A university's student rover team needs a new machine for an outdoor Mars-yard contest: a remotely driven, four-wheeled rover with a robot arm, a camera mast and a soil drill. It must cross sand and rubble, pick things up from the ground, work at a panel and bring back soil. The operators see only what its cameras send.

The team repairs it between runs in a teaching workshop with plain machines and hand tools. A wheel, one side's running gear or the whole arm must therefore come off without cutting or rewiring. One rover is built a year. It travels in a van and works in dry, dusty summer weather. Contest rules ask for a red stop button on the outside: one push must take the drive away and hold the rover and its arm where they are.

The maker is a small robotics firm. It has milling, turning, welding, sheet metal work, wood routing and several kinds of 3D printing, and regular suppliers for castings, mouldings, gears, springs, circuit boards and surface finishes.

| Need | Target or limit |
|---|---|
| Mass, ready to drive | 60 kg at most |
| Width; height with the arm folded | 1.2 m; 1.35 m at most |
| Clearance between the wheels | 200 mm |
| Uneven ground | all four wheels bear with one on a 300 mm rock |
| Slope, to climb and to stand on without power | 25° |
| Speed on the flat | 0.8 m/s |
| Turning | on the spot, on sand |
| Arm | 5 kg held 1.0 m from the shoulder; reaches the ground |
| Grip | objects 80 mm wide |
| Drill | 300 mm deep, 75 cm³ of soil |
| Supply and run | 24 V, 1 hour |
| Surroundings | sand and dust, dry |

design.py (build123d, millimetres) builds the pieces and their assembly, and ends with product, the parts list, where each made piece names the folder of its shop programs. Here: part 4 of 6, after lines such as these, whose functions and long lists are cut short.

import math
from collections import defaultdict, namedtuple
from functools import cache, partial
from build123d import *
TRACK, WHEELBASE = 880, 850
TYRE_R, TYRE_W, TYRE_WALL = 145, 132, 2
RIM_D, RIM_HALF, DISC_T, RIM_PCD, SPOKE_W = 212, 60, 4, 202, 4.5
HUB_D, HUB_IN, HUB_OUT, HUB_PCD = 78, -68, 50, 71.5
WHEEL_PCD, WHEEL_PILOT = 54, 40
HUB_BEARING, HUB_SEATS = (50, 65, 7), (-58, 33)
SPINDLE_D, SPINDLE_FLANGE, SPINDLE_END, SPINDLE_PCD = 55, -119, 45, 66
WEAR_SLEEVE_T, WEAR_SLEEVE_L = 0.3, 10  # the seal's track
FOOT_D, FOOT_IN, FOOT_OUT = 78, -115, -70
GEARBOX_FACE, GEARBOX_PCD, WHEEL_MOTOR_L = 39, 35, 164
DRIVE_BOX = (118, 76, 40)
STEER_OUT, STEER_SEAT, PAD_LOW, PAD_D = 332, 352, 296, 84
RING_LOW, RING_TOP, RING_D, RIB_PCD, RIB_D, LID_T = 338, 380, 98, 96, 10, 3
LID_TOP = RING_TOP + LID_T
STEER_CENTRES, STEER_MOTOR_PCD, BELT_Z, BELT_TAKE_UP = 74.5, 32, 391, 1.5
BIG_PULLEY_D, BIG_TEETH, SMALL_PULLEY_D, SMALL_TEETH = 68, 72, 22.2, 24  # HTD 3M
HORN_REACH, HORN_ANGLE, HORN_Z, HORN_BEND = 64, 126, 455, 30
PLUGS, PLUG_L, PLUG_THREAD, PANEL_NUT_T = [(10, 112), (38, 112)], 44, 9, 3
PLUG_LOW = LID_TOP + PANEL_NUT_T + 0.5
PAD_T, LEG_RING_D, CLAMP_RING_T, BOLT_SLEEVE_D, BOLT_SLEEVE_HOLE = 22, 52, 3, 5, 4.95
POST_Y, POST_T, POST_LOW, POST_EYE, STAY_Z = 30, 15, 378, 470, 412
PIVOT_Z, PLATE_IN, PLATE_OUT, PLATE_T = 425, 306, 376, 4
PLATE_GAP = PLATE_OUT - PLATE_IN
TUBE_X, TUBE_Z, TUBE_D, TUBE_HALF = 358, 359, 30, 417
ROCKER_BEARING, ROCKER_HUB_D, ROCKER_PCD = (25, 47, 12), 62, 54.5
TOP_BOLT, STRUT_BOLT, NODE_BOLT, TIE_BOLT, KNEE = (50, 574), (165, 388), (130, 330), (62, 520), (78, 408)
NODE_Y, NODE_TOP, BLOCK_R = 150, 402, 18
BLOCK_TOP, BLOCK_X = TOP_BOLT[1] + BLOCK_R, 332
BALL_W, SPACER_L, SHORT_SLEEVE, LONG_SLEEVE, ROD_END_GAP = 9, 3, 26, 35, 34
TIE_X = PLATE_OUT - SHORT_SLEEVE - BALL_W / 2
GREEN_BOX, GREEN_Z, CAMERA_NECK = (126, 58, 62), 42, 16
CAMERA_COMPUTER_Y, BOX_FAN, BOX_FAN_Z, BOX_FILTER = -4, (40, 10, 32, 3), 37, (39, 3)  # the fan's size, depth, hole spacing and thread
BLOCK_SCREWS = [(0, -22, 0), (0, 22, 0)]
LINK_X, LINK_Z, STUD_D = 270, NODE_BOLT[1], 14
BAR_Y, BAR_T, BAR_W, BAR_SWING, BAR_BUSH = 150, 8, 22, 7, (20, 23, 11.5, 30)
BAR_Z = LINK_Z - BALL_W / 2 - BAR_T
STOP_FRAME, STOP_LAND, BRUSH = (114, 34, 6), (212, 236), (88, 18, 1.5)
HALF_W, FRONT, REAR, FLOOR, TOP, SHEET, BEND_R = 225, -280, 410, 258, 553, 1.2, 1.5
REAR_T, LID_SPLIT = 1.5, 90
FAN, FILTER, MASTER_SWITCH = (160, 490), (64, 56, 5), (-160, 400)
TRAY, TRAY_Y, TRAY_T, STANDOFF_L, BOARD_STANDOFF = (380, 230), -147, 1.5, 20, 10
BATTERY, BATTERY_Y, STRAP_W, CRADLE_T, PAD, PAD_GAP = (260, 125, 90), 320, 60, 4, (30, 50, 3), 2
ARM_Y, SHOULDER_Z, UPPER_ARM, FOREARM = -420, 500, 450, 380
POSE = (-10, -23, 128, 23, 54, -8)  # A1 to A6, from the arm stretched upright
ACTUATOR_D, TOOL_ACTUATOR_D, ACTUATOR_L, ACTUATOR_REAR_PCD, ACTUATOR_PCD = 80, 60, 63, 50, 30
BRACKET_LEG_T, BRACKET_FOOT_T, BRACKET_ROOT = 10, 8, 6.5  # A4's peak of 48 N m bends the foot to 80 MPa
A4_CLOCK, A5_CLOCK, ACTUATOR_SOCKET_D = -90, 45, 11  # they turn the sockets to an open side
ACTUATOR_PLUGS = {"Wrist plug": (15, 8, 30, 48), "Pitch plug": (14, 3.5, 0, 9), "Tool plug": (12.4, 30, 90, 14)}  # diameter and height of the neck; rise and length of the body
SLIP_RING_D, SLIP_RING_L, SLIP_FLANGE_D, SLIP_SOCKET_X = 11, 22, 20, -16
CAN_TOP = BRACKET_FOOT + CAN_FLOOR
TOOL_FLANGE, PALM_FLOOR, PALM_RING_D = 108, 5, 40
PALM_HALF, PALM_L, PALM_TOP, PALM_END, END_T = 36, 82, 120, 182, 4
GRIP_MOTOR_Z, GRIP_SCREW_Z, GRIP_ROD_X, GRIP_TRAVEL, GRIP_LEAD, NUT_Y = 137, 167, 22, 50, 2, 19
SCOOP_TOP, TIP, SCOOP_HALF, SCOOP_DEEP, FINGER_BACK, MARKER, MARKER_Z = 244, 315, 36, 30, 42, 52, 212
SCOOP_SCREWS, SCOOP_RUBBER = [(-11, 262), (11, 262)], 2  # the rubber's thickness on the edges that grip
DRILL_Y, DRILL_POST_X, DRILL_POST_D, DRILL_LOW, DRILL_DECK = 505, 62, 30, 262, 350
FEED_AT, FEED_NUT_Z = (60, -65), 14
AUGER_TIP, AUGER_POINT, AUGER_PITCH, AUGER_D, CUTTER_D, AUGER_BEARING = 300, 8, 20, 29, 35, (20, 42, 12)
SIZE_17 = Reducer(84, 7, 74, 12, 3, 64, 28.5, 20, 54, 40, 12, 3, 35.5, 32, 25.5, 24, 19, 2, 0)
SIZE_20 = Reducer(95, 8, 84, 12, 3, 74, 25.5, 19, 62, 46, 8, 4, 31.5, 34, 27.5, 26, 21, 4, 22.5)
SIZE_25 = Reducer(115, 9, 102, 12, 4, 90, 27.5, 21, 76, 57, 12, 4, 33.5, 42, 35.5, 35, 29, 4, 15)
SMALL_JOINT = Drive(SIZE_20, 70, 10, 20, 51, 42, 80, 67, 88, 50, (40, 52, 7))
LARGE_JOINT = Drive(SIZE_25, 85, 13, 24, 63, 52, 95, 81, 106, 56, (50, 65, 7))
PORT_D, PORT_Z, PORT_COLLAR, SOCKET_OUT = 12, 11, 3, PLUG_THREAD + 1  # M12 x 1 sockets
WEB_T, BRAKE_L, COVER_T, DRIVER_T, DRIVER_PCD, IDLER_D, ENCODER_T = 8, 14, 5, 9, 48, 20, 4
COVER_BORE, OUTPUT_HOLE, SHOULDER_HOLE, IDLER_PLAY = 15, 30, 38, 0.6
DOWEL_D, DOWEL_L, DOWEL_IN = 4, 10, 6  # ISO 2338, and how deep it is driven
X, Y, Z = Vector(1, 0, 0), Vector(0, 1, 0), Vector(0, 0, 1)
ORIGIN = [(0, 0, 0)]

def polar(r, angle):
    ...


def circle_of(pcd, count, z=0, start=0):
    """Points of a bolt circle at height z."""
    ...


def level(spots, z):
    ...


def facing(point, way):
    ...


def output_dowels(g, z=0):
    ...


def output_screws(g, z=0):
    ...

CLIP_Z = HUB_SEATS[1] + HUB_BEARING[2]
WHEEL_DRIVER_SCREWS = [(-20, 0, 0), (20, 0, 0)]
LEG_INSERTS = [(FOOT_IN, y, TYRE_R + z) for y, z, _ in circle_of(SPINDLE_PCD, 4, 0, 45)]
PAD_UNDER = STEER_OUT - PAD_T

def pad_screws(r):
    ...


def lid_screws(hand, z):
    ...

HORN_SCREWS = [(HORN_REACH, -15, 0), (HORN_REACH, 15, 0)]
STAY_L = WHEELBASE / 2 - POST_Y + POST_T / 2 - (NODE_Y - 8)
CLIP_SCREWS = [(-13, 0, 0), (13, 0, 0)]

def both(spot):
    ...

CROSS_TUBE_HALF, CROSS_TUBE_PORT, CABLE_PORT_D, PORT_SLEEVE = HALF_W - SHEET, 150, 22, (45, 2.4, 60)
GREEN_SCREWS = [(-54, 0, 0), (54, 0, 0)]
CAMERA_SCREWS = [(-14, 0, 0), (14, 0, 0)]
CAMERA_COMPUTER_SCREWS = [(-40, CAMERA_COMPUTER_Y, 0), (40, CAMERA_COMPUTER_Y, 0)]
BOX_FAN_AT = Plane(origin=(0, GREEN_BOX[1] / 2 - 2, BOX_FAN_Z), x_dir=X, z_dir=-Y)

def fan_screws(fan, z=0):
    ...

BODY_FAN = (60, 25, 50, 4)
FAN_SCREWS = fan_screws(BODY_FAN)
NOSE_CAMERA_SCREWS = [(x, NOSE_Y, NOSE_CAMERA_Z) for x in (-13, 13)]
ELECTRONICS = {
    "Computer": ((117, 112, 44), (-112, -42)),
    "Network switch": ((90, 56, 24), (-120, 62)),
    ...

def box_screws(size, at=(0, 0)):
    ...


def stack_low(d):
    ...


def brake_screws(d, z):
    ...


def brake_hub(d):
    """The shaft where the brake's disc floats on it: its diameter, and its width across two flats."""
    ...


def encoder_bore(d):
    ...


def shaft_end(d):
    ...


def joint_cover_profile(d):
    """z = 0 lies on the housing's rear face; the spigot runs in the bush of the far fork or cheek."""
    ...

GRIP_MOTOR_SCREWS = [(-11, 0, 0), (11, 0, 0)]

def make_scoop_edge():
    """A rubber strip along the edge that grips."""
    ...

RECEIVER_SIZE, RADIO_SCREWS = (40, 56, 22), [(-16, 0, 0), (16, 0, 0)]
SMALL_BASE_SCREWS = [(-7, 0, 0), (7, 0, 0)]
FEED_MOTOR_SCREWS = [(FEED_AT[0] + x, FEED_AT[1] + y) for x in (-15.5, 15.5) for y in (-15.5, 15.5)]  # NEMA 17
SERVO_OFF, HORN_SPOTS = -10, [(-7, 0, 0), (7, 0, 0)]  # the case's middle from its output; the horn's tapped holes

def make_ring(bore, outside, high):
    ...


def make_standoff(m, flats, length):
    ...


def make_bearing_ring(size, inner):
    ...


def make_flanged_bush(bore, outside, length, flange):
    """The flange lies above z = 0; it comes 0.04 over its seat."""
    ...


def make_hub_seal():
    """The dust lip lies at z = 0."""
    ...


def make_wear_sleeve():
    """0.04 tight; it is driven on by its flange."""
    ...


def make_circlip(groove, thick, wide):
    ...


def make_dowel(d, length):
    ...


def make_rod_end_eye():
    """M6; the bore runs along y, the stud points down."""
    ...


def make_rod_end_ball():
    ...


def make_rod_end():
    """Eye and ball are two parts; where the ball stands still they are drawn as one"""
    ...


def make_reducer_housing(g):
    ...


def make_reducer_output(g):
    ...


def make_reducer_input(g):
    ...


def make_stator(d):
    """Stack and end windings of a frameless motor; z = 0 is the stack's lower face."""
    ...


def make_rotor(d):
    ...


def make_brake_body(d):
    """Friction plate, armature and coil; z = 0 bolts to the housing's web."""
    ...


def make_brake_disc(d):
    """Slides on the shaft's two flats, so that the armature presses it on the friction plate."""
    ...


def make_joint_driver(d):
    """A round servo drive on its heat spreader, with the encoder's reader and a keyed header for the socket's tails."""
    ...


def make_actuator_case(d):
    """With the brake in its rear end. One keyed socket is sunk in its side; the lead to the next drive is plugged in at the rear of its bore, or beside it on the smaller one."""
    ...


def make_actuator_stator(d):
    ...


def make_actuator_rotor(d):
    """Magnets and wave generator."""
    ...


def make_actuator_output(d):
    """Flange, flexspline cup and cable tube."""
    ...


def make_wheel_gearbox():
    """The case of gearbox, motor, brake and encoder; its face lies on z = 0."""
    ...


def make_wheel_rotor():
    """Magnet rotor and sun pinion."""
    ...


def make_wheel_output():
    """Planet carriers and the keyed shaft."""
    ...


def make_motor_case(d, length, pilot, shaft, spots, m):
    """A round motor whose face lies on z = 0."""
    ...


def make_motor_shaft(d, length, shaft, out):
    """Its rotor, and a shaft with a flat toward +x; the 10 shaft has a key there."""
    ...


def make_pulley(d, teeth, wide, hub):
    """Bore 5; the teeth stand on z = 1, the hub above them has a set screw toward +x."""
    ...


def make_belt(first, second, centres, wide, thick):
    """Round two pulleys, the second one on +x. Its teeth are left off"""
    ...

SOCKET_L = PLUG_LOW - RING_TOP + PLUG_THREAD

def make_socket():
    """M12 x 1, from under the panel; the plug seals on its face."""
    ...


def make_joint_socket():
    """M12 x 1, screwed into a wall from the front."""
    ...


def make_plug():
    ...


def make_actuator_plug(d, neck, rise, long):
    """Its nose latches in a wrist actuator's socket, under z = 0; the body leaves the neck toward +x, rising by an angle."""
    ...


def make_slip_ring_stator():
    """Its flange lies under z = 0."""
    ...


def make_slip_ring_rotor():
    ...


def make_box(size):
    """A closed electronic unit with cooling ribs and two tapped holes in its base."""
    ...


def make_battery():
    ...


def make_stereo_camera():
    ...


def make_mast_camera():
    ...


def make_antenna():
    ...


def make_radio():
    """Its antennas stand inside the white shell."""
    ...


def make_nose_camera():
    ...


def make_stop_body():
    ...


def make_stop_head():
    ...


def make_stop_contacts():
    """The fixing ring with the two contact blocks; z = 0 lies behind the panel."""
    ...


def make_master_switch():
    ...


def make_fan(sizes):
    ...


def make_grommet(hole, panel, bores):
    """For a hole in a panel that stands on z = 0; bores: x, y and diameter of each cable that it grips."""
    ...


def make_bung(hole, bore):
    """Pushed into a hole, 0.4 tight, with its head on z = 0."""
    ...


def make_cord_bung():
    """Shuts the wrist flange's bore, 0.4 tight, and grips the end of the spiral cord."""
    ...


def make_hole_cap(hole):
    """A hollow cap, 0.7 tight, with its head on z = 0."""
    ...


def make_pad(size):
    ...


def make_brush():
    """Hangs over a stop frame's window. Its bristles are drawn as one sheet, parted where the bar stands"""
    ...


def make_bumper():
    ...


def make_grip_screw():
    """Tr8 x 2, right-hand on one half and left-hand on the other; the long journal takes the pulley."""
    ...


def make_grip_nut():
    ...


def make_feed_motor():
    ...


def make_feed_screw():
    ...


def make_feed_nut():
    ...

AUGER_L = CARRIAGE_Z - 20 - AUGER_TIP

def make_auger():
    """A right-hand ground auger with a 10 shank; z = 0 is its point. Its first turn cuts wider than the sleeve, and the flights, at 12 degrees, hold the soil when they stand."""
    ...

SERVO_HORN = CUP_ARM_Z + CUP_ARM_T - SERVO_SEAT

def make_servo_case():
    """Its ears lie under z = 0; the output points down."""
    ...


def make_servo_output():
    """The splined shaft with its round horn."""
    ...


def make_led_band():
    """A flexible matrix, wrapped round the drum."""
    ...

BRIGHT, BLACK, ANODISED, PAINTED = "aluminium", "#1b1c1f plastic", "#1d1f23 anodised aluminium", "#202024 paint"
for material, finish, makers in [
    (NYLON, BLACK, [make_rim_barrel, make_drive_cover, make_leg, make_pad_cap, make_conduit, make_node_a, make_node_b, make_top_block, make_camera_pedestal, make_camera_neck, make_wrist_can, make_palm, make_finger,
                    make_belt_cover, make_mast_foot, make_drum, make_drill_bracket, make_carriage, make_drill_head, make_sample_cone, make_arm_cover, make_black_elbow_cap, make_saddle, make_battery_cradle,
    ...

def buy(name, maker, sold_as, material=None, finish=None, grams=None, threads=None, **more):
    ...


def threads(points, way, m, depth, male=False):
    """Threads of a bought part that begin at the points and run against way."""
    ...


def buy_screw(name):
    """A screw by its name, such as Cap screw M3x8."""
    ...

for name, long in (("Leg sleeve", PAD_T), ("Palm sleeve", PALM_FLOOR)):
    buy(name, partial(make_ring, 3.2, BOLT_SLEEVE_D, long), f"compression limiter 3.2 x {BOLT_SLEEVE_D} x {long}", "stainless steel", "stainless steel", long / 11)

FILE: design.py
buy("Board standoff", partial(make_standoff, 3, 5.5, BOARD_STANDOFF), "hexagon standoff M3 x 10, tapped through", "brass", "nickel", 1.6, threads(ORIGIN, -Z, 3, BOARD_STANDOFF))
buy("Fork dowel", partial(make_dowel, 6, 16), "ISO2338 6x16")
buy("Dowel", partial(make_dowel, DOWEL_D, DOWEL_L), f"ISO2338 {DOWEL_D}x{DOWEL_L}")
buy("Long dowel", partial(make_dowel, DOWEL_D, BRACKET_LEG_T + DOWEL_IN), f"ISO2338 {DOWEL_D}x{BRACKET_LEG_T + DOWEL_IN}")
buy("Auger pin", partial(make_dowel, 4, 22), "ISO2338 4x22")
buy("Bumper", make_bumper, "rubber buffer 20 x 12 with M4 stud", "rubber on a steel stud", "black rubber", 6, threads(ORIGIN, -Z, 4, 10, True))
for ring_name, inner in (("inner", True), ("outer", False)):
    buy(f"Hub bearing {ring_name} ring", partial(make_bearing_ring, HUB_BEARING, inner), "thin section bearing 50 x 65 x 7, radial, sealed, 6.1 kN", "bearing steel", "steel", 18 if inner else 32)
    buy(f"Rocker bearing {ring_name} ring", partial(make_bearing_ring, ROCKER_BEARING, inner), "deep groove ball bearing 6005-2RS, 25 x 47 x 12, sealed", "bearing steel", "steel", 30 if inner else 50)
    buy(f"Auger bearing {ring_name} ring", partial(make_bearing_ring, AUGER_BEARING, inner), "deep groove ball bearing 6004-2RS, 20 x 42 x 12, sealed", "bearing steel", "steel", 25 if inner else 44)
    for size, d, grams in (("Small", SMALL_JOINT, (12, 21)), ("Large", LARGE_JOINT, (18, 32))):
        buy(f"{size} rotor bearing {ring_name} ring", partial(make_bearing_ring, d.bearing, inner), "thin section bearing {} x {} x {}, radial, sealed".format(*d.bearing), "bearing steel", "steel", grams[not inner])
buy("Hub seal", make_hub_seal, "rotary shaft seal 55 x 68 x 8, type AS with dust lip, nbr", "rubber NBR", "black rubber", 14)
buy("Wear sleeve", make_wear_sleeve, f"shaft wear sleeve {SPINDLE_D} x {WEAR_SLEEVE_T} x {WEAR_SLEEVE_L}, hardened and plunge-ground", "stainless steel", "stainless steel", 4.5)
buy("Hub circlip", partial(make_circlip, 47, 2, 5), "shaft circlip DIN 471 50 x 2, groove 47 x 2.15", "spring steel", "black steel", 10, flexible=True)
buy("Axle circlip", partial(make_circlip, 23.9, 1.2, 3.4), "shaft circlip DIN 471 25 x 1.2, groove 23.9 x 1.3", "spring steel", "black steel", 2, flexible=True)
buy("Auger circlip", partial(make_circlip, 19, 1.2, 2.8), "shaft circlip DIN 471 20 x 1.2, groove 19 x 1.3", "spring steel", "black steel", 1.3, flexible=True)
for name, size in (("Idler bush", (IDLER_D, 23, 7, 30)), ("Feed bush", (8, 10, 10, 15)), ("Grip bush", (5, 7, 5, 11))):
    buy(name, partial(make_flanged_bush, *size), "flanged plain bush {} x {} x {}, flange {}, plastic".format(*size), "acetal", "dark grey plastic", size[1] / 12)
buy("Bar bush", partial(make_flanged_bush, *BAR_BUSH), "flanged composite bush {} x {} x {}, flange {}".format(*BAR_BUSH), "steel lined with bronze and PTFE", "grey steel", 11)
buy("Finger bush", partial(make_ring, 8.05, 10, 25), "plain bush 8 x 10 x 25, plastic", "acetal", "dark grey plastic", 1)
buy("Carriage bush", partial(make_ring, DRILL_POST_D + 0.15, DRILL_POST_D + 4, 25), "plain bush 30 x 34 x 25, plastic", "acetal", "dark grey plastic", 7)
ROD_END, STUD = "rod end bearing ISO 12240-4 K, male M6, 6 kN", threads([(0, 0, -36)], -Z, 6, 22, True)
buy("Rod end", make_rod_end, ROD_END, "zinc steel", "zinc steel", 19, STUD)
buy("Link eye", make_rod_end_eye, ROD_END + ", lined", "zinc steel", "zinc steel", 13.6, STUD)
buy("Link ball", make_rod_end_ball, ROD_END + ", lined", "bearing steel", "chrome", 5.4)

for name, g, sold_as, grams in (("Steering", SIZE_17, "17, 100 to 1, 24 N m, bore 19", (680, 200, 120)), ("Small", SIZE_20, "20, 160 to 1, 40 N m, bore 21", (938, 276, 120)), ("Large", SIZE_25, "25, 160 to 1, 67 N m, bore 29", (1428, 420, 200))):
    sold_as = "strain wave reducer, hollow unit " + sold_as
    buy(f"{name} reducer housing", partial(make_reducer_housing, g), sold_as, "alloy steel", "grey steel", grams[0])
    buy(f"{name} reducer output", partial(make_reducer_output, g), sold_as, "bearing steel", "bright steel", grams[1], threads(output_screws(g, g.out), Z, g.out_m, 2 * g.out_m))
    buy(f"{name} reducer input", partial(make_reducer_input, g), sold_as, "alloy steel", "bright steel", grams[2], threads(circle_of(g.in_pcd, 6, -g.low), -Z, 3, 5))
for name, d, motor, grams in (("Small", SMALL_JOINT, "70 x 10, bore 42, 0.75 N m", (195, 72)), ("Large", LARGE_JOINT, "85 x 13, bore 52, 1.4 N m", (336, 120))):
    motor, brake = f"frameless servo motor {motor}, 24 V winding", f"spring-applied hollow brake {d.rear - 2} x 14, bore {brake_hub(d)[0]} with two flats, {1 if d is SMALL_JOINT else 2} N m, 24 V"
    buy(f"{name} stator", partial(make_stator, d), motor, "laminated silicon steel, copper", "copper", grams[0])
    buy(f"{name} rotor", partial(make_rotor, d), motor, "steel ring with neodymium magnets", "nickel", grams[1])
    buy(f"{name} brake body", partial(make_brake_body, d), brake, "mild steel S235", "zinc steel", 2 * d.rear)
    buy(f"{name} brake disc", partial(make_brake_disc, d), brake, "aluminium with linings", "dark grey paint", d.seat / 2)
    buy(f"{name} encoder ring", partial(make_ring, encoder_bore(d), encoder_bore(d) + 7, ENCODER_T), f"absolute magnetic encoder ring, bore {encoder_bore(d)}, 18 bit, with turn counter", "stainless steel", "black steel", d.seat / 3)
    buy(f"{name} joint drive", partial(make_joint_driver, d), f"round servo drive {d.rear - 5} mm with encoder reader, safe torque off and a separately fed brake output, 24 V 30 A, CAN", "aluminium, FR4", "green", d.rear * 0.7, threads(circle_of(DRIVER_PCD, 3, 0, 60), -Z, 3, 6))
for name, d, torque, grams in (("Actuator", ACTUATOR_D, "size 17, 24 N m", (390, 200, 150, 210)), ("Tool actuator", TOOL_ACTUATOR_D, "size 14, 8 N m", (250, 110, 90, 130))):
    sold_as = f"strain wave servo actuator {d} x {ACTUATOR_L}, 100 to 1, {torque}, 24 V, with separately fed spring-applied brake, encoder and CAN drive with safe torque off"
    buy(f"{name} case", partial(make_actuator_case, d), sold_as, "aluminium", ANODISED, grams[0], threads(circle_of(ACTUATOR_REAR_PCD, 4, 0, 45), -Z, 4, 7))
    buy(f"{name} stator", partial(make_actuator_stator, d), sold_as, "laminated silicon steel, copper", "copper", grams[1])
    buy(f"{name} rotor", partial(make_actuator_rotor, d), sold_as, "steel with neodymium magnets", "nickel", grams[2])
    buy(f"{name} output", partial(make_actuator_output, d), sold_as, "alloy steel", "bright steel", grams[3], threads(circle_of(ACTUATOR_PCD, 6, ACTUATOR_L), Z, 3, 7))
WHEEL_MOTOR = "brushless planetary gear motor 42 mm, 24 V 130 W, 43 to 1, 12 N m, with reinforced gearhead for 35 N m at peak, encoder and spring-applied brake of 0.4 N m"
buy("Wheel motor case", make_wheel_gearbox, WHEEL_MOTOR, "steel, copper", "steel", 620, threads(circle_of(GEARBOX_PCD, 4, 0, 45), Z, 4, 8))
buy("Wheel motor rotor", make_wheel_rotor, WHEEL_MOTOR, "steel with neodymium magnets", "nickel", 100)
buy("Wheel motor output", make_wheel_output, WHEEL_MOTOR, "alloy steel", "bright steel", 240)
for name, sold_as, (d, length, pilot, shaft, out), spots, m, grams in (
        ("Steering motor", "brushless servo motor 42 x 40, 24 V, 0.15 N m, with multi-turn absolute encoder and CAN drive with enable input", (42, 40, 22, 5, 24), circle_of(STEER_MOTOR_PCD, 4, 0, 45), 3, 220),
        ("Grip motor", "planetary gear motor 28 mm, 24 V, 30 W, 300 rpm, 0.5 N m, with encoder and CAN drive with enable input", (28, 95, 12, 5, 24), GRIP_MOTOR_SCREWS, 3, 220),
        ("Auger motor", "brushless planetary gear motor 42 mm, 24 V 150 W, 150 rpm, 8 N m, with CAN drive with enable input", (42, 115, 25, 10, 27), circle_of(GEARBOX_PCD, 4), 4, 720)):
    buy(f"{name} case", partial(make_motor_case, d, length, pilot, shaft, spots, m), sold_as, "steel, copper", "black steel", 0.75 * grams, threads(spots, Z, m, 2 * m))
    buy(f"{name} shaft", partial(make_motor_shaft, d, length, shaft, out), sold_as, "steel", "steel", 0.25 * grams)
GRIP_PULLEY_D, GRIP_TEETH = 13.6, 15
buy("Motor pulley", partial(make_pulley, SMALL_PULLEY_D, SMALL_TEETH, 10, 7), "timing pulley HTD 3M, 24 teeth, 9 mm belt, bore 5", "aluminium 6061", BRIGHT, 14, threads([(7.5, 0, 15.5)], X, 3, 5))
buy("Grip pulley", partial(make_pulley, GRIP_PULLEY_D, GRIP_TEETH, 9.4, 6), "timing pulley HTD 3M, 15 teeth, 9 mm belt, bore 5, one set screw", "aluminium 6061", BRIGHT, 6, threads([(7.5, 0, 14.4)], X, 3, 5))
buy("Steering belt", partial(make_belt, BIG_PULLEY_D, SMALL_PULLEY_D, STEER_CENTRES, 9, 1.6), "timing belt round-tooth 3 mm, 9 wide, endless, 300 long, 100 teeth", "rubber", "#77775c rubber", 6, flexible=True)
buy("Grip belt", partial(make_belt, GRIP_PULLEY_D, GRIP_PULLEY_D, GRIP_SCREW_Z - GRIP_MOTOR_Z, 9, 1.6), "timing belt round-tooth 3 mm, 9 wide, endless, 105 long, 35 teeth", "rubber", "black rubber", 2, flexible=True)
GRIP_SCREW = "left and right-hand lead screw Tr8 x 2 with two block nuts"
buy("Grip screw", make_grip_screw, GRIP_SCREW, "stainless steel", "stainless steel", 62)
buy("Grip nut", make_grip_nut, GRIP_SCREW, "brass", "brass", 17)
FEED_MOTOR = "lead screw stepper motor 17 x 48, Tr8 x 2, 825 long, 0.5 N m, with encoder and CAN drive with enable input"
buy("Feed motor", make_feed_motor, FEED_MOTOR, "steel, copper", "black steel", 300, threads([(x - FEED_AT[0], y - FEED_AT[1], 0) for x, y in FEED_MOTOR_SCREWS], Z, 3, 5))
buy("Feed screw", make_feed_screw, FEED_MOTOR, "stainless steel", "#b5ad7c steel", 340)
buy("Feed nut", make_feed_nut, FEED_MOTOR, "brass", "brass", 13)
buy("Auger", make_auger, f"ground auger {AUGER_D} x {AUGER_L}, pitch {AUGER_PITCH}, cutting turn {CUTTER_D}, shank 10 with a cross hole 4", "steel", "steel", 640)
CUP_SERVO = "servo actuator 40 x 20 x 38, 24 V, 2 N m, CAN, with enable input and round horn"
buy("Cup servo case", make_servo_case, CUP_SERVO, "aluminium", ANODISED, 62)
buy("Cup servo output", make_servo_output, CUP_SERVO, "aluminium", BRIGHT, 6, threads(level(HORN_SPOTS, SERVO_HORN), -Z, 3, 4))
HYBRID = "M12, 2 power contacts of 60 V 16 A and 6 signal contacts"  # 7 are used: power, the bus out and back, and the release line
buy("Corner socket", make_socket, f"sealed panel socket {HYBRID}", "PA6, brass", "#2456b0 plastic", 20, threads([(0, 0, SOCKET_L)], Z, PORT_D, SOCKET_L, True))
buy("Socket nut", partial(make_standoff, PORT_D, 17, PANEL_NUT_T), "panel nut M12 x 1", "brass", "nickel", 3, threads(ORIGIN, -Z, PORT_D, PANEL_NUT_T))
for name, finish in (("Corner plug", "#38383a plastic"), ("Joint plug", BLACK)):
    buy(name, make_plug, f"sealed keyed plug {HYBRID}", "PA6, brass", finish, 20, threads(ORIGIN, -Z, PORT_D, PLUG_THREAD))
buy("Joint socket", make_joint_socket, f"sealed front-mount socket {HYBRID}, with plugged tails", "brass", "nickel", 15,
    threads(ORIGIN, Z, PORT_D, 6, True) + threads([(0, 0, PORT_COLLAR + SOCKET_OUT)], Z, PORT_D, SOCKET_OUT, True))
for name, form, finish, grams in (("Wrist plug", "angled", "#e08a14 plastic", 12), ("Pitch plug", "low right-angle", BLACK, 4), ("Tool plug", "straight", BLACK, 7)):
    buy(name, partial(make_actuator_plug, *ACTUATOR_PLUGS[name]), f"{form} keyed push-pull plug {ACTUATOR_SOCKET_D} mm, 2 power contacts of 10 A and 3 signal contacts", "PA6, brass", finish, grams)
SLIP_RING = f"capsule slip ring {SLIP_RING_D} x {SLIP_RING_L} with flange, 12 ways of 2 A, gold contacts, for power and CAN"
buy("Slip ring stator", make_slip_ring_stator, SLIP_RING, "PBT, brass", BLACK, 6)
buy("Slip ring rotor", make_slip_ring_rotor, SLIP_RING, "PBT, brass", BLACK, 2)
buy("Slip ring bush", partial(make_ring, 4.8, 12.3, 5), "rubber bush 5 x 12 x 5", "rubber EPDM", "black rubber", 0.6)
WHEEL_DRIVER, CAMERA_COMPUTER = (56, 44, 16), (96, 40, 22)
for name, size, sold_as, finish, grams in (
        ("Wheel drive", WHEEL_DRIVER, "servo drive 24 V 25 A with safe torque off and a separately fed brake output, CAN", "black paint", 55),
        ("Camera computer", CAMERA_COMPUTER, "camera computer 10 W, powered over Ethernet, with a 5 V fan header", "black paint", 110),
        ("Receiver", RECEIVER_SIZE, "single-board computer with satellite receiver and LED output, 5 V 3 W", "grey paint", 60),
        ("Computer", None, "fanless computer 12 V 35 W with two CAN ports and an isolated 24 V input", "dark grey paint", 620),
        ("Network switch", None, "PoE network switch, 5 ports, 12 V in, 30 W out, 3 W", "blue paint", 150),
        ("Inertial unit", None, "inertial unit 5 V 0.5 W", "orange paint", 30),
        ("Converter 12 V", None, "DC converter 24 V to 12 V, 10 A", BRIGHT, 210),
        ("Converter 5 V", None, "DC converter 24 V to 5 V, 10 A", BRIGHT, 70),
        ("Contactor", None, "DC contactor 100 A, coil 24 V 3 W, with pre-charge", BLACK, 260),
        ("Main fuse", None, "fuse holder with bolt-down fuse 60 A 58 V", "red plastic", 45)):
    size = size or ELECTRONICS[name][0]
    buy(name, partial(make_box, size), sold_as, "aluminium", finish, grams, threads(box_screws(size), -Z, 3, 7))
buy("Battery", make_battery, "lithium battery pack 24 V 21 Ah, 80 A, with protection and thermistor", "lithium cells in an ABS case", "#24508c plastic", 3200)
buy("Stereo camera", make_stereo_camera, "stereo camera 175 x 30 x 38, USB 5 V 2 W", "aluminium", "#16202c paint", 230, threads(CAMERA_SCREWS, -Z, 3, 7))
buy("Mast camera", make_mast_camera, "board camera in a case, 5 V 1 W", "ABS", BLACK, 25, threads(SMALL_BASE_SCREWS, -Z, 3, 7))
buy("Nose camera", make_nose_camera, "wide-angle camera, 5 V 1 W", "ABS", BLACK, 20, threads([(x, 0, 0) for x, _, _ in NOSE_CAMERA_SCREWS], -Z, 3, 8))
buy("Radio", make_radio, "outdoor 5 GHz radio 48 x 90 with built-in antennas, 8 W, powered over Ethernet", "ASA", "#d5d9de plastic", 110, threads(RADIO_SCREWS, -Z, 3, 7))
buy("Antenna", make_antenna, "satellite antenna 26 mm", "ASA", "#e6e2a0 plastic", 12, threads(SMALL_BASE_SCREWS, -Z, 3, 7))
buy("LED band", make_led_band, "flexible LED matrix 9 x 56, 5 V 15 W", "polyimide, silicone", "#cdb0b8 plastic", 90)
STOP = "emergency stop button 22 mm, flat 40 mm head, pull release"
buy("Stop button body", make_stop_body, STOP, "PA6", "#b9a77c plastic", 14, threads([(0, 0, -14)], -Z, 22, 14, True))
buy("Stop button head", make_stop_head, STOP, "PA6", "red plastic", 14)
buy("Stop button contacts", make_stop_contacts, "contact block with fixing ring for a 22 mm button, 2 NC, 6 A", "PA6", "grey plastic", 32, threads(ORIGIN, Z, 22, 12))
buy("Master switch", make_master_switch, "battery master switch 100 A 48 V, 22 mm hole", "PA6", "red plastic", 110, threads([(0, 0, 12)], Z, 22, 12, True))
buy("Master switch nut", partial(make_ring, 22, 30, 6), "panel nut M22 x 1.5", "PA6", BLACK, 3, threads(ORIGIN, -Z, 22, 6))
buy("Fan", partial(make_fan, BODY_FAN), "axial fan 60 x 60 x 25, 12 V 2 W, tapped frame", "PBT", BLACK, 60, threads(FAN_SCREWS, -Z, 4, 25))
buy("Box fan", partial(make_fan, BOX_FAN), "axial fan 40 x 40 x 10, 5 V 0.6 W, 10 m3/h, tapped frame", "PBT", BLACK, 14, threads(fan_screws(BOX_FAN), -Z, 3, 10))
for name, hole, panel, bores in (
        ("Arm", 30, SHEET, [(0, -5.5, 9), (0, 5.5, 9), (9, 0, 6)]), ("Bay", 30, SHEET, [(4, 0, 9), (-6, 0, 3)]), ("Drill", 30, REAR_T, [(0, -5, 5), (0, 5, 6)])):
    sold_as = f"split rubber grommet, groove {hole} x {panel}, pierced " + " and ".join(str(d) for _, _, d in bores)
    buy(f"{name} grommet", partial(make_grommet, hole, panel, bores), sold_as, "rubber EPDM", "black rubber", hole / 6)
for name, hole, bore in (("Conduit grommet", 13, 6), ("Axle grommet", CABLE_PORT_D, 18), ("Flange grommet", 14, 9)):
    buy(name, partial(make_bung, hole, bore), f"push-in rubber grommet for hole {hole}, bore {bore}", "rubber EPDM", "black rubber", 1)
buy("Cord bung", make_cord_bung, "split rubber bung 36 x 4, pierced 5", "rubber EPDM", "black rubber", 4.5)
for name, hole in (("Cover cap", COVER_BORE), ("Output cap", OUTPUT_HOLE), ("Shoulder cap", SHOULDER_HOLE)):  # they shut the arm joints' bores
    buy(name, partial(make_hole_cap, hole), f"push-in rubber sealing cap for hole {hole}", "rubber EPDM", "black rubber", hole / 15)
buy("Battery pad", partial(make_pad, PAD), "self-adhesive foam pad {} x {} x {}".format(*PAD), "foam", "black foam", 0.6)
buy("Inlet filter", partial(make_pad, FILTER), "air filter mat {} x {} x {}, open-cell, with an adhesive rim".format(*FILTER), "foam", "black foam", 0.6)
buy("Box filter", partial(make_ring, 0, *BOX_FILTER), "round air filter mat {} x {}, open-cell, with an adhesive rim".format(*BOX_FILTER), "foam", "black foam", 0.2)
buy("Dust brush", make_brush, "self-adhesive brush strip {} x {}".format(*BRUSH), "PA6", BLACK, 1.5, flexible=True)
buy("Scoop edge", make_scoop_edge, f"rubber strip 2.5 x {SCOOP_RUBBER}, 190 long", "rubber EPDM", "black rubber", 1.1)

# ---------------------------------------------------------------- Putting it together
PLACES, BODIES = defaultdict(list), defaultdict(list, chassis=[])
JOINS, JOINTS, LOOPS, COUPLES, DRIVES, STOPS, WHEELS, BENDS = [], [], [], [], [], [], [], []
HERE, FLIP = Location(), Rot(180, 0, 0)


def point(frame, *p):
    return [round(v, 4) for v in (frame * Pos(*p)).position]


def heading(frame, way):
    return [round(v, 6) for v in (frame * Pos(way)).position - frame.position]

class Bench:
    """A sub-assembly: its copies, placed in its frame, in the order in which they go in."""

    def __init__(self, name, frame, body):
        self.name, self.frame, self.body, self.steps = name, frame, body, []

    def part(self, name, at=HERE, body=None):
        """A smaller group, built aside."""
        return Bench(f"{self.name}, {name}", self.frame * at, body or self.body)

    def copy(self, piece, at=HERE, body=None):
        PLACES[piece].append(self.frame * at)
        name = f"{piece}-{len(PLACES[piece])}"
        BODIES[body or self.body].append(name)
        return name

    def bring(self, names, way=Z, travel=0):
        self.steps.append({"put": names, "from": heading(self.frame, way), "travel": travel} if self.steps else {"put": names})
        return names

    def put(self, piece, at=HERE, way=Z, travel=0, body=None, **joins):
        """One copy; a keyword such as glue=other joins it to that copy."""
        name = self.bring([self.copy(piece, at, body)], way, travel)[0]
        for how, others in joins.items():
            JOINS.extend([name, other, how] for other in ([others] if isinstance(others, str) else others))
        return name

    def row(self, piece, places, way, travel, body=None, **joins):
        """Several copies that come the same way."""
        names = self.bring([self.copy(piece, at, body) for at in places], way, travel)
        JOINS.extend([name, other, how] for how, other in joins.items() for name in names)
        return names

    def screws(self, size, points, way, at=HERE, body=None):
        """Screws whose heads bear at the points. Those in tapped metal get medium thread locker, which is no join here"""
        length = buy_screw(size)
        return self.row(size, [at * facing(p, way) for p in points], Vector(heading(at, way)), length + 4, body)

    def nuts(self, size, points, way, at=HERE, body=None):
        return self.row(size, [at * facing(p, way) for p in points], Vector(heading(at, way)), 18, body)

    def dowels(self, points, way, deep, at=HERE, body=None, travel=DOWEL_L + 4, **joins):
        """Dowels that go in so deep at the points."""
        return self.row("Dowel", [at * facing(p, way) * Pos(0, 0, -deep) for p in points], Vector(heading(at, way)), travel, body, **joins)

    def onward(self, *moves):
        """The last step's way in has these further moves."""
        step = self.steps[-1]
        way, travel = step.pop("from"), step.pop("travel")
        step["path"] = [[v * travel for v in way]] + [heading(self.frame, move) for move in moves]

    def belt(self, piece, at):
        name = self.copy(piece, at)
        self.steps.append({"put": [name], "in_place": "wound"})  # an endless belt, laid over its pulleys while the motor is slack
        return name

    def join(self, group, way=Z, travel=0):
        self.steps.append({"group": group.name, "steps": group.steps})
        self.steps.append({"put": ["@" + group.name], "from": heading(self.frame, way), "travel": travel})


def joint(name, kind, on, moves, frame, way=Z, span=None, **more):
    JOINTS.append({"name": name, "type": kind, "on": on, "moves": moves, "at": point(frame, 0, 0, 0), "axis": heading(frame, way), **({"range": span} if span else {}), **more})


def drive(name, by, rated, peak, speed, **more):
    DRIVES.append({"joint": name, "by": by, "rated": rated, "peak": peak, "speed": speed, **more})


def geared(follows, driver, ratio, between):
    COUPLES.append({"follows": follows, "drive": driver, "ratio": ratio, "between": between, "unit": True})


def side_plane(x):
    """An arm plate's frame: x along the link, y to its front, z across the arm."""
    return Plane(origin=(x, 0, 0), x_dir=Z, z_dir=X).location


def bearing(bench, name, at, way, seat, inner_body, travel=25):
    """Presses a bearing into its seat; its inner ring slides on the shaft."""
    _, outer = bench.bring([bench.copy(f"{name} inner ring", at, inner_body), bench.copy(f"{name} outer ring", at)], way, travel)
    JOINS.append([outer, seat, "press"])


def pulley(bench, piece, at, screw_z, way, body):
    name = bench.put(piece, at, way, 24, body)
    bench.screws("Set screw M3x5", [(7, 0, screw_z)], X, at, body)
    return name


def rod(bench, name, tube, a, b, bores, body=None, ball_bodies=None):
    """A tube with a ferrule, a rod end and its jam nut at a and at b; bores: the way of each ball's bore."""
    along, length = (Vector(b) - Vector(a)).normalized(), math.dist(a, b)
    link = bench.part(name, body=body)
    ends = [Plane(origin=p, z_dir=way, x_dir=bore.cross(way)).location for p, way, bore in ((a, -along, bores[0]), (b, along, bores[1]))]
    pipe = link.put(tube, ends[1] * Pos(0, 0, ROD_END_GAP - length))
    for k, (end, way) in enumerate(zip(ends, (-along, along))):
        face, eye = end * Pos(0, 0, 12 - ROD_END_GAP), link.part(f"end {k + 1}")
        link.put("Ferrule", face * FLIP, way, 15, glue=pipe)
        eye.bring([eye.copy("Link eye", end), eye.copy("Link ball", end, ball_bodies[k])] if ball_bodies else [eye.copy("Rod end", end)])
        eye.put("Nut M6", face, -way, 22)
        link.join(eye, way, 20)
    return link


def steering_head(rocker, name, at, hand):
    """Housing, reducer, belt drive, conduit and plugs; gives the group and its housing."""
    head, g, mirror_name = rocker.part(f"{name} head", at), SIZE_17, "a" if hand > 0 else "b"
    leg, gear, rotor, steer = f"{name} leg", f"{name} steering input", f"{name} steering motor", f"{name} steering"
    unit, motor, horn = Pos(0, 0, STEER_SEAT) * FLIP, Pos(0, STEER_CENTRES * hand, RING_TOP), Pos(0, 0, LID_TOP) * Rot(0, 0, HORN_ANGLE * hand)
    housing = head.put(f"Steering housing {mirror_name}")
    _, output, wave = head.bring([head.copy("Steering reducer housing", unit), head.copy("Steering reducer output", unit, leg), head.copy("Steering reducer input", unit, gear)], -Z, 60)
    head.screws("Cap screw M3x14", circle_of(g.pcd, 6, g.ft), Z, unit)
    head.put(f"Steering lid {mirror_name}", Pos(0, 0, RING_TOP), Z, 15)
    head.screws("Button screw M3x8", lid_screws(hand, LID_TOP), Z)
    by = head.bring([head.copy("Steering motor case", motor), head.copy("Steering motor shaft", motor, rotor)], -Z, 70)
    head.screws("Button screw M3x8", circle_of(STEER_MOTOR_PCD, 4, LID_T, 45), Z, motor)
    big = head.put("Steering pulley", Pos(0, 0, STEER_SEAT + g.low), Z, 20, gear)
    head.screws("Cap screw M3x8", circle_of(g.in_pcd, 3, STEER_SEAT + g.low + 4), Z, body=gear)
    small = pulley(head, "Motor pulley", Pos(0, STEER_CENTRES * hand, BELT_Z - 6), 15.5, Z, rotor)
    belt = head.belt("Steering belt", Pos(0, 0, BELT_Z) * Rot(0, 0, 90 * hand))
    conduit = head.put("Conduit", horn, Z, 70)
    head.put("Conduit grommet", horn * facing((HORN_REACH + 10, 0, HORN_Z - LID_TOP), X), Vector(heading(horn, X)), 12, press=conduit)
    head.screws("Button screw M3x6", level(HORN_SCREWS, 3), Z, horn)
    head.row("Corner socket", [Pos(x, y * hand, RING_TOP) for x, y in PLUGS], -Z, 45)
    head.row("Socket nut", [Pos(x, y * hand, LID_TOP) for x, y in PLUGS], Z, 20)
    head.row("Corner plug", [Pos(x, y * hand, PLUG_LOW) for x, y in PLUGS], Z, 20)
    head.dowels(output_dowels(g, g.out), Z, DOWEL_IN, unit, leg, press=output)
    joint(steer, "hinge", rocker.body, leg, head.frame * Pos(0, 0, STEER_SEAT), Z, [-100, 100])
    joint(gear, "hinge", rocker.body, gear, head.frame * Pos(0, 0, STEER_SEAT))
    joint(rotor, "hinge", rocker.body, rotor, head.frame * motor)
    geared(gear, steer, -100, [wave, output])
    COUPLES.append({"follows": rotor, "drive": gear, "between": [small, big], "belt": belt})
    drive(steer, by, 15, 34, 60)
    return head, housing


def leg_and_wheel(rocker, name, at, side):
    """Hangs the leg on its steering head, and builds the wheel's drive into it."""
    leg_body, wheel_body, rotor_body = f"{name} leg", f"{name} wheel", f"{name} wheel motor"
    leg = rocker.part(leg_body, at, leg_body)
    frame = leg.put("Leg")
    leg.row("Insert", [facing(p, -X) for p in LEG_INSERTS], -X, 12, press=frame)  # melted in, not pressed cold
    leg.row("Leg sleeve", [Pos(p) for p in output_screws(SIZE_17, PAD_UNDER)], Z, 15, press=frame)
    leg.put("Leg ring", Pos(0, 0, PAD_UNDER - CLAMP_RING_T), -Z, 40)
    rocker.join(leg, -Z, 60)
    rocker.screws("Cap screw M3x30", output_screws(SIZE_17, PAD_UNDER - CLAMP_RING_T), -Z, at, leg_body)
    rocker.put("Pad cap", at, -Z, 15, leg_body)
    for points, way in pad_screws(PAD_D / 2):
        rocker.screws("Tapping screw 2.9x13", points, way, at, leg_body)

    axle = at * Pos(0, 0, TYRE_R) * Rot(0, 90, 0)
    spindle, face = rocker.part(f"{name} spindle", axle, leg_body), Pos(0, 0, GEARBOX_FACE)
    seat = spindle.put("Spindle")
    case, rotor, output = spindle.bring([spindle.copy("Wheel motor case", face), spindle.copy("Wheel motor rotor", face, rotor_body), spindle.copy("Wheel motor output", face, wheel_body)], -Z, 190)
    spindle.screws("Button screw M4x12", circle_of(GEARBOX_PCD, 4, SPINDLE_END, 45), Z)
    rocker.join(spindle, -X, 190)
    rocker.screws("Cap screw M4x12", circle_of(SPINDLE_PCD, 4, SPINDLE_FLANGE, 45), -Z, axle, leg_body)
    rocker.put("Wear sleeve", axle * Pos(0, 0, FOOT_OUT), X, 145, leg_body, press=seat)

    hub = rocker.part(f"{name} hub", axle, wheel_body)
    shell = hub.put("Wheel hub")
    for z, way in zip(HUB_SEATS, (-Z, Z)):
        bearing(hub, "Hub bearing", Pos(0, 0, z), way, shell, leg_body)
    hub.put("Hub seal", Pos(0, 0, HUB_IN), -Z, 12, press=shell)
    rocker.join(hub, X, 140)
    rocker.put("Hub circlip", axle * Pos(0, 0, CLIP_Z + 0.05), X, 30, leg_body, snap=seat)
    rocker.put("Drive flange", axle, X, 25, wheel_body)
    rocker.screws("Cap screw M3x10", circle_of(HUB_PCD, 6, HUB_OUT + 4, 30), Z, axle, wheel_body)

    cover, floor = rocker.part(f"{name} drive cover", axle * Pos(0, 0, SPINDLE_FLANGE), leg_body), -DRIVE_BOX[2]
    cover.put("Drive cover")
    cover.put("Wheel drive", Pos(0, 0, floor + 3), Z, 45)
    cover.screws("Button screw M3x8", level(WHEEL_DRIVER_SCREWS, floor), -Z)
    rocker.join(cover, -X, 30)
    rocker.screws("Cap screw M3x30", circle_of(SPINDLE_PCD, 2, SPINDLE_FLANGE - 26.5, 90), -Z, axle, leg_body)

    wheel = rocker.part(wheel_body, axle, wheel_body)
    barrel = wheel.put("Rim barrel")
    for piece, z, way in (("Outer disc", RIM_HALF, 1), ("Inner disc", -RIM_HALF - DISC_T, -1)):
        wheel.put(piece, Pos(0, 0, z), Z * way, 10)
        wheel.screws("Tapping screw 2.9x13", circle_of(RIM_PCD, 6, way * (RIM_HALF + DISC_T)), Z * way)
    turn = HERE if side > 0 else FLIP  # all treads point the same way
    halves = [wheel.put("Tyre half a", turn, Z * side, 75, press=barrel)]
    halves.append(wheel.put("Tyre half b", turn, -Z * side, 75, press=barrel, glue=halves[0]))
    rocker.join(wheel, X, 145)
    rocker.screws("Button screw M5x12", circle_of(WHEEL_PCD, 6, RIM_HALF + DISC_T), Z, axle, wheel_body)
    joint(wheel_body, "hinge", leg_body, wheel_body, wheel.frame, Z * side)
    joint(rotor_body, "hinge", leg_body, rotor_body, wheel.frame, Z * side)
    geared(rotor_body, wheel_body, 43, [rotor, output])
    drive(wheel_body, [case, rotor], 12, 35, 384, brake=True)
    WHEELS.append([wheel_body, *halves])


def top_block(rocker, side):
    """With the stop button on the left, and with the stereo camera on the right."""
    top, seat = rocker.part("top block"), Pos(BLOCK_X, 0, BLOCK_TOP)
    top.put("Top block", Pos(PLATE_IN, 0, 0))
    if side > 0:
        top.bring([top.copy("Stop button body", seat), top.copy("Stop button head", seat)], Z, 20)
        top.put("Stop button contacts", seat * Pos(0, 0, -3), -Z, 40)
        return top
    tower = top.part("camera tower", seat * Rot(0, 0, 180))
    tower.put("Camera pedestal")
    tower.put("Camera computer", Pos(0, CAMERA_COMPUTER_Y, GREEN_Z), Z, 10)
    tower.screws("Button screw M3x8", level(CAMERA_COMPUTER_SCREWS, GREEN_Z - 3), -Z)
    box = tower.part("green box", Pos(0, 0, GREEN_Z))
    shell, fan = box.put("Green box"), BOX_FAN_AT.location
    box.put("Box fan", fan, -Z, GREEN_BOX[2])
    box.screws("Button screw M3x8", fan_screws(BOX_FAN, -2), -Z, fan)
    box.put("Box filter", fan * Pos(0, 0, -2) * FLIP, Y, 10, glue=shell)
    box.put("Camera neck", Pos(0, 0, GREEN_BOX[2]), Z, 10)
    box.put("Stereo camera", Pos(0, 0, GREEN_BOX[2] + CAMERA_NECK), Z, 10)
    box.screws("Cap screw M3x25", level(CAMERA_SCREWS, GREEN_BOX[2] - 3), -Z)
    tower.join(box, Z, 30)
    tower.screws("Tapping screw 2.9x13", level(GREEN_SCREWS, GREEN_Z - 3), -Z)
    top.join(tower, Z, 10)
    top.screws("Tapping screw 2.9x13", level(BLOCK_SCREWS, -3), -Z, seat)
    return top


def rocker_side(rover, side, axle):
    """One rocker with its two corners; x runs outboard."""
    word, turn = "left" if side > 0 else "right", Rot(0, 0, 0 if side > 0 else 180)
    body, inside, outside = f"{word} rocker", PLATE_IN - PLATE_T, PLATE_OUT + PLATE_T
    rocker, pivot = Bench(body, turn, body), Pos(PLATE_IN, 0, PIVOT_Z) * Rot(0, 90, 0)
    rocker.put("Inner rocker plate", Plane.YZ.offset(inside).location)
    hub = rocker.part("hub", pivot)
    shell = hub.put("Rocker hub")
    for z, way in ((0, -Z), (PLATE_GAP - ROCKER_BEARING[2], Z)):
        bearing(hub, "Rocker bearing", Pos(0, 0, z), way, shell, "chassis")
    rocker.join(hub, X, 10)
    rocker.screws("Button screw M4x12", circle_of(ROCKER_PCD, 4, -PLATE_T, 45), -Z, pivot)
    beam = rocker.part("beam")
    tube, clips = beam.put("Rocker tube", Pos(TUBE_X, 0, TUBE_Z) * Rot(90, 0, 0)), {}
    for end, piece in ((1, "Node a"), (-1, "Node b")):
        node = beam.put(piece, Pos(PLATE_IN, 0, 0), Y * end, 310, glue=tube)
        beam.dowels([(PLATE_OUT, NODE_Y * end, TUBE_Z)], X, DOWEL_L, glue=node)
        clips[end] = beam.put("Stay clip", Pos(TUBE_X, NODE_Y * end, NODE_TOP), Z, 10)
        beam.screws("Tapping screw 2.9x13", level(CLIP_SCREWS, 4), Z, Pos(TUBE_X, NODE_Y * end, NODE_TOP))
    rocker.join(beam, X, 90)
    rocker.join(top_block(rocker, side), Z, 60)
    rocker.put("Outer rocker plate", Plane.YZ.offset(PLATE_OUT).location, X, 30)
    rocker.put("Link stud", facing((PLATE_OUT, 0, LINK_Z), -X), -X, 85)
    rocker.screws("Button screw M6x12", [(outside, 0, LINK_Z)], X)
    rocker.screws("Button screw M4x12", circle_of(ROCKER_PCD, 4, PLATE_GAP + PLATE_T, 45), Z, pivot)

    def across(x, spots):
        return [(x, y, z) for y, z in spots]

    rocker.screws("Cap screw M6x90", across(outside, both(NODE_BOLT)), X)
    rocker.nuts("Lock nut M6", across(inside, both(NODE_BOLT)), -X)
    strut_bolts, reach = both(TOP_BOLT) + both(STRUT_BOLT), SPACER_L + BALL_W
    for k in (0, 1):  # an outer strut goes on with its bolts and spacers; the inner one is hung on the bolts' ends
        eyes, middle = strut_bolts[k::2], SPACER_L + BALL_W / 2
        strut = rod(rocker, f"outer strut {k + 1}", "Strut tube", *across(outside + middle, eyes), (X, X))
        strut.screws("Cap screw M6x110", across(outside + reach, eyes), X)
        strut.row("Spacer", [facing(p, X) for p in across(outside, eyes)], -X, 110)
        rocker.join(strut, X, 110)
        rocker.row("Spacer", [facing(p, -X) for p in across(inside, eyes)], -X, 30)
        rocker.join(rod(rocker, f"inner strut {k + 1}", "Strut tube", *across(inside - middle, eyes), (X, X)), -X, 30)
    rocker.nuts("Lock nut M6", across(inside - reach, strut_bolts), -X)

    for end in (-1, 1):
        name, at = f"{word} {'front' if end * side < 0 else 'rear'}", Pos(TRACK / 2, end * WHEELBASE / 2, 0)
        post_y = end * (WHEELBASE / 2 - POST_Y)
        head, housing = steering_head(rocker, name, at, -end)
        rocker.join(head, Y * end, 80)
        JOINS.append([housing, tube, "glue"])
        post = rocker.put("Post", Pos(TUBE_X, post_y, POST_LOW) * Plane.XZ.location, Z, 10)
        rocker.screws("Button screw M6x55", [(TUBE_X, post_y, RING_LOW)], -Z)
        rocker.put("Stay rod", facing((TUBE_X, end * (NODE_Y - 8), STAY_Z), Y * end), Y * end, STAY_L + 20, glue=[post, clips[end]])
        tie = (end * TIE_BOLT[0], TIE_BOLT[1])
        rocker.put("Long sleeve", facing((PLATE_IN, *tie), X), Y * end, 20)
        rocker.put("Short sleeve", facing((PLATE_OUT, *tie), -X), Y * end, 20)
        rocker.join(rod(rocker, f"{name} tie", "Tie tube", (TIE_X, *tie), (TIE_X, post_y, POST_EYE), (X, X)), Y * end, 360)
        rocker.put("Spacer", facing((TIE_X + BALL_W / 2, post_y, POST_EYE), X), Z, 20)
        rocker.screws("Cap screw M6x90", across(outside, [tie]), X)
        rocker.nuts("Lock nut M6", across(inside, [tie]), -X)
        rocker.screws("Cap screw M6x20", [(TIE_X - BALL_W / 2, post_y, POST_EYE)], -X)
        leg_and_wheel(rocker, name, at, side)

    # The link to the differential bar is screwed to its stud while that is open to the driver
    a, b, link = (side * LINK_X, 0, LINK_Z), (side * LINK_X, BAR_Y, LINK_Z), f"{word} link"
    rocker.join(rod(rocker, "link", "Link tube", (LINK_X, 0, LINK_Z), (LINK_X, side * BAR_Y, LINK_Z), (X, Z), link, (body, "differential")), -X, 25)
    rocker.screws("Button screw M6x20", [(LINK_X - BALL_W / 2, 0, LINK_Z)], -X)
    rover.join(rocker, X * side, 130)
    rover.put("Axle circlip", turn * pivot * Pos(0, 0, PLATE_GAP + 0.05), X * side, 20, snap=axle)
    rover.screws("Cap screw M6x25", [(side * LINK_X, BAR_Y, LINK_Z + BALL_W / 2)], Z, body="differential")
    rover.nuts("Lock nut M6", [(side * LINK_X, BAR_Y, BAR_Z)], -Z, body="differential")
    joint(body, "hinge", "chassis", body, Pos(side * (PLATE_IN + PLATE_OUT) / 2, 0, PIVOT_Z), X, [rocker_angle(-BAR_SWING), rocker_angle(BAR_SWING)], holds_by="load")
    joint(link, "ball", body, link, Pos(*a), X, {"tilt": [-6, 6], "lean": [-6, 6], "turn": [-30, 30]})
    LOOPS.append({"type": "ball", "between": [link, "differential"], "at": list(b), "axis": [0, 0, 1]})


def rocker_angle(swing):
    """How far the left rocker turns for a swing of the differential bar."""
    x, y = polar(LINK_X, swing)
    arm, y = PIVOT_Z - LINK_Z, y + BAR_Y
    far, span = math.hypot(y, arm), BAR_Y ** 2 - (x - LINK_X) ** 2
    return round(math.degrees(math.atan2(y, arm) - math.acos((arm ** 2 + far ** 2 - span) / (2 * arm * far))), 2)


def port_at(d):
    return facing((d.barrel / 2, 0, PORT_Z - d.length), X)


def arm_joint(name, d, frame, output_frame, body, output_body, ratio):
    """Housing, motor, reducer, bearing, brake, encoder, drive and cover; gives the group and the motor."""
    size, g, rotor_body = "Large" if d is LARGE_JOINT else "Small", d.gear, f"{name} rotor"
    module, stack, web, flange = Bench(f"{name} joint", frame, body), Pos(0, 0, stack_low(d)), Pos(0, 0, -d.web - WEB_T), frame.inverse() * output_frame
    housing = module.put(f"{size} joint housing")
    stator = module.put(f"{size} stator", stack, Z, 65, glue=housing)
    core = module.part("core", body=rotor_body)
    _, output, wave = core.bring([core.copy(f"{size} reducer housing", HERE, body), core.copy(f"{size} reducer output", flange, output_body), core.copy(f"{size} reducer input")])
    core.dowels(output_dowels(g, g.out), Z, DOWEL_IN, flange, output_body, press=output)
    shaft = core.put(f"{size} rotor shaft", HERE, -Z, 10)
    core.screws("Cap screw M3x8", circle_of(g.in_pcd, 3, -g.low - 4), -Z)
    rotor = core.put(f"{size} rotor", stack, -Z, 70, glue=shaft)
    module.join(core, Z, d.length)
    inner, _ = module.bring([module.copy(f"{size} rotor bearing inner ring", web, rotor_body), module.copy(f"{size} rotor bearing outer ring", web)], -Z, d.length - d.web)
    JOINS.append([inner, shaft, "press"])
    module.bring([module.copy(f"{size} brake body", web), module.copy(f"{size} brake disc", web, rotor_body)], -Z, 55)
    module.screws("Cap screw M3x20", brake_screws(d, -d.web - WEB_T - BRAKE_L), -Z)
    module.put(f"{size} encoder ring", Pos(0, 0, shaft_end(d)), -Z, 25, rotor_body, press=shaft)
    module.put("Joint socket", port_at(d), X, 12)
    cover = module.part("cover", Pos(0, 0, -d.length))
    lid = cover.put(f"{size} joint cover")
    cover.put(f"{size} joint drive", Pos(0, 0, 2), Z, 10)
    cover.screws("Button screw M3x12", circle_of(DRIVER_PCD, 3, -COVER_T, 60), -Z)
    cover.put("Cover cap", Pos(0, 0, min(z for _, z in joint_cover_profile(d))) * FLIP, -Z, 8, press=lid)
    module.join(cover, -Z, 20)
    joint(rotor_body, "hinge", body, rotor_body, frame * stack)
    geared(rotor_body, name, ratio, [wave, output])
    return module, [stator, rotor]


def plug_in(bench, d, frame, body):
    """A cable's plug on a joint's socket."""
    at = bench.frame.inverse() * frame * port_at(d)
    bench.put("Joint plug", at * Pos(0, 0, PORT_COLLAR + SOCKET_OUT - PLUG_THREAD), Vector(heading(at, Z)), 15, body)


def actuator(bench, name, at, turn, on, moves, span, speed, way=Z, travel=0, clock=0):
    """One of the three wrist actuators, with its joint; clock turns its socket round. Gives its case and its output."""
    rotor_body, (piece, rated, peak) = f"{name} rotor", ("Tool actuator", 8, 18) if name == "A6" else ("Actuator", 24, 48)
    case, stator, rotor, output = bench.bring([bench.copy(f"{piece} case", at * Rot(0, 0, clock), on), bench.copy(f"{piece} stator", at, on), bench.copy(f"{piece} rotor", at, rotor_body),
                                               bench.copy(f"{piece} output", at * Rot(0, 0, turn), moves)], way, travel)
    joint(name, "hinge", on, moves, bench.frame * at * Pos(0, 0, ACTUATOR_L - 8), Z, [span[0] - turn, span[1] - turn])
    joint(rotor_body, "hinge", on, rotor_body, bench.frame * at * Pos(0, 0, 18))
    geared(rotor_body, name, -100, [rotor, output])
    drive(name, [stator, rotor], rated, peak, speed, brake=True)
    return case, output


def side_socket(d, clock, swing):
    """The mouth of a wrist actuator's socket; the plug's body leaves it toward x, swung round from the actuator's axis."""
    return Rot(0, 0, clock) * Plane(origin=(-d / 2, 0, ACTUATOR_L / 2), x_dir=Z, z_dir=-X).location * Rot(0, 0, swing)


def plug_into(bench, piece, seat, case, body, travel=20):
    at = bench.frame.inverse() * seat
    bench.put(piece, at, Vector(heading(at, Z)), travel, body, press=case)


def finger_slide():
    """Lead screw, fingers, rods, ends, motor and belt."""
    slide, along = Bench("finger slide", HAND, "hand"), Plane.XZ.location
    screw_at, motor_at = Pos(0, 0, GRIP_SCREW_Z) * along, Pos(0, -PALM_L, GRIP_MOTOR_Z) * along
    sides = (("front finger", 1, HERE), ("rear finger", -1, Rot(0, 0, 180)))
    screw, *nuts = slide.bring([slide.copy("Grip screw", screw_at, "grip screw")] + [slide.copy("Grip nut", Pos(0, NUT_Y * side, 0) * screw_at, body) for body, side, _ in sides])
    fingers, ends = [], []
    for (body, side, turn), nut in zip(sides, nuts):
        finger = slide.part(body, turn, body)
        fingers.append(finger.put("Finger"))
        finger.row("Finger bush", [facing((x, 6.5, GRIP_SCREW_Z), Y) for x in (-GRIP_ROD_X, GRIP_ROD_X)], Y, 35, glue=fingers[-1])
        finger.put("Scoop edge", HERE, -Y, 10, glue=finger.put("Scoop", HERE, -Y, 35))
        finger.screws("Tapping screw 2.9x13", [(x, SCOOP_DEEP + 4, z) for x, z in SCOOP_SCREWS], Y)
        if side > 0:
            finger.put("Marker plate", facing((0, FINGER_BACK, MARKER_Z), Y), Y, 10, glue=fingers[0])
        slide.join(finger, Z, 30)
        JOINS.append([nut, fingers[-1], "glue"])
        joint(body, "slide", "hand", body, HAND * Pos(0, NUT_Y * side, GRIP_SCREW_Z), Y * side, [0, GRIP_TRAVEL])
    slide.row("Guide rod", [Pos(x, 0, 0) * screw_at for x in (-GRIP_ROD_X, GRIP_ROD_X)], Y, 180)
    for body, side, turn in sides:
        end = slide.part(f"{body} end")
        ends.append(end.put("Slide end", turn * Pos(0, PALM_L + END_T, 0) * along))
        end.put("Grip bush", facing((0, side * PALM_L, GRIP_SCREW_Z), -Y * side), -Y * side, 8, press=ends[-1])
        if side < 0:
            by = end.bring([end.copy("Grip motor case", motor_at), end.copy("Grip motor shaft", motor_at, "grip motor")], Y, 30)
            end.screws("Button screw M3x8", level(GRIP_MOTOR_SCREWS, END_T), Z, motor_at)
        slide.join(end, Y * side, 130)
        slide.screws("Button screw M4x10", [(x, side * (PALM_L + END_T), GRIP_SCREW_Z) for x in (-GRIP_ROD_X, GRIP_ROD_X)], Y * side)
    wheels = [pulley(slide, "Grip pulley", Pos(0, -PALM_L - END_T - 2, z) * along, 14.4, -Y, body) for z, body in ((GRIP_MOTOR_Z, "grip motor"), (GRIP_SCREW_Z, "grip screw"))]
    belt = slide.belt("Grip belt", motor_at * Pos(0, 0, END_T + 7.7) * Rot(0, 0, 90))
    joint("grip screw", "hinge", "hand", "grip screw", HAND * screw_at)
    joint("grip motor", "hinge", "hand", "grip motor", HAND * motor_at)
    geared("grip screw", "front finger", 360 / GRIP_LEAD, [screw, nuts[0]])
    geared("rear finger", "grip screw", GRIP_LEAD / 360, [nuts[1], screw])
    COUPLES.append({"follows": "grip motor", "drive": "grip screw", "between": wheels, "belt": belt})
    drive("front finger", by, 100, 150, 10)  # at the scoops, after the friction of the screw and of the cocked bushes
    STOPS.extend([{"joint": "front finger", "at": GRIP_TRAVEL, "between": [fingers[0], ends[0]]}, {"joint": "front finger", "at": 0, "between": ["Scoop edge-1", "Scoop edge-2"]}])
    return slide


TURRET = Pos(0, ARM_Y, SHOULDER_Z) * Rot(0, 0, POSE[0])
UPPER = TURRET * Rot(POSE[1], 0, 0)
ELBOW = UPPER * Pos(0, 0, UPPER_ARM) * Rot(POSE[2], 0, 0)
FORE = ELBOW * Rot(0, 0, POSE[3]) * Pos(0, 0, FOREARM)
WRIST = FORE * Rot(POSE[4], 0, 0)
HAND_ON_WRIST = Rot(0, 0, POSE[5]) * Pos(0, 0, CAN_TOP + ACTUATOR_L - TOOL_FLANGE)
HAND = WRIST * HAND_ON_WRIST
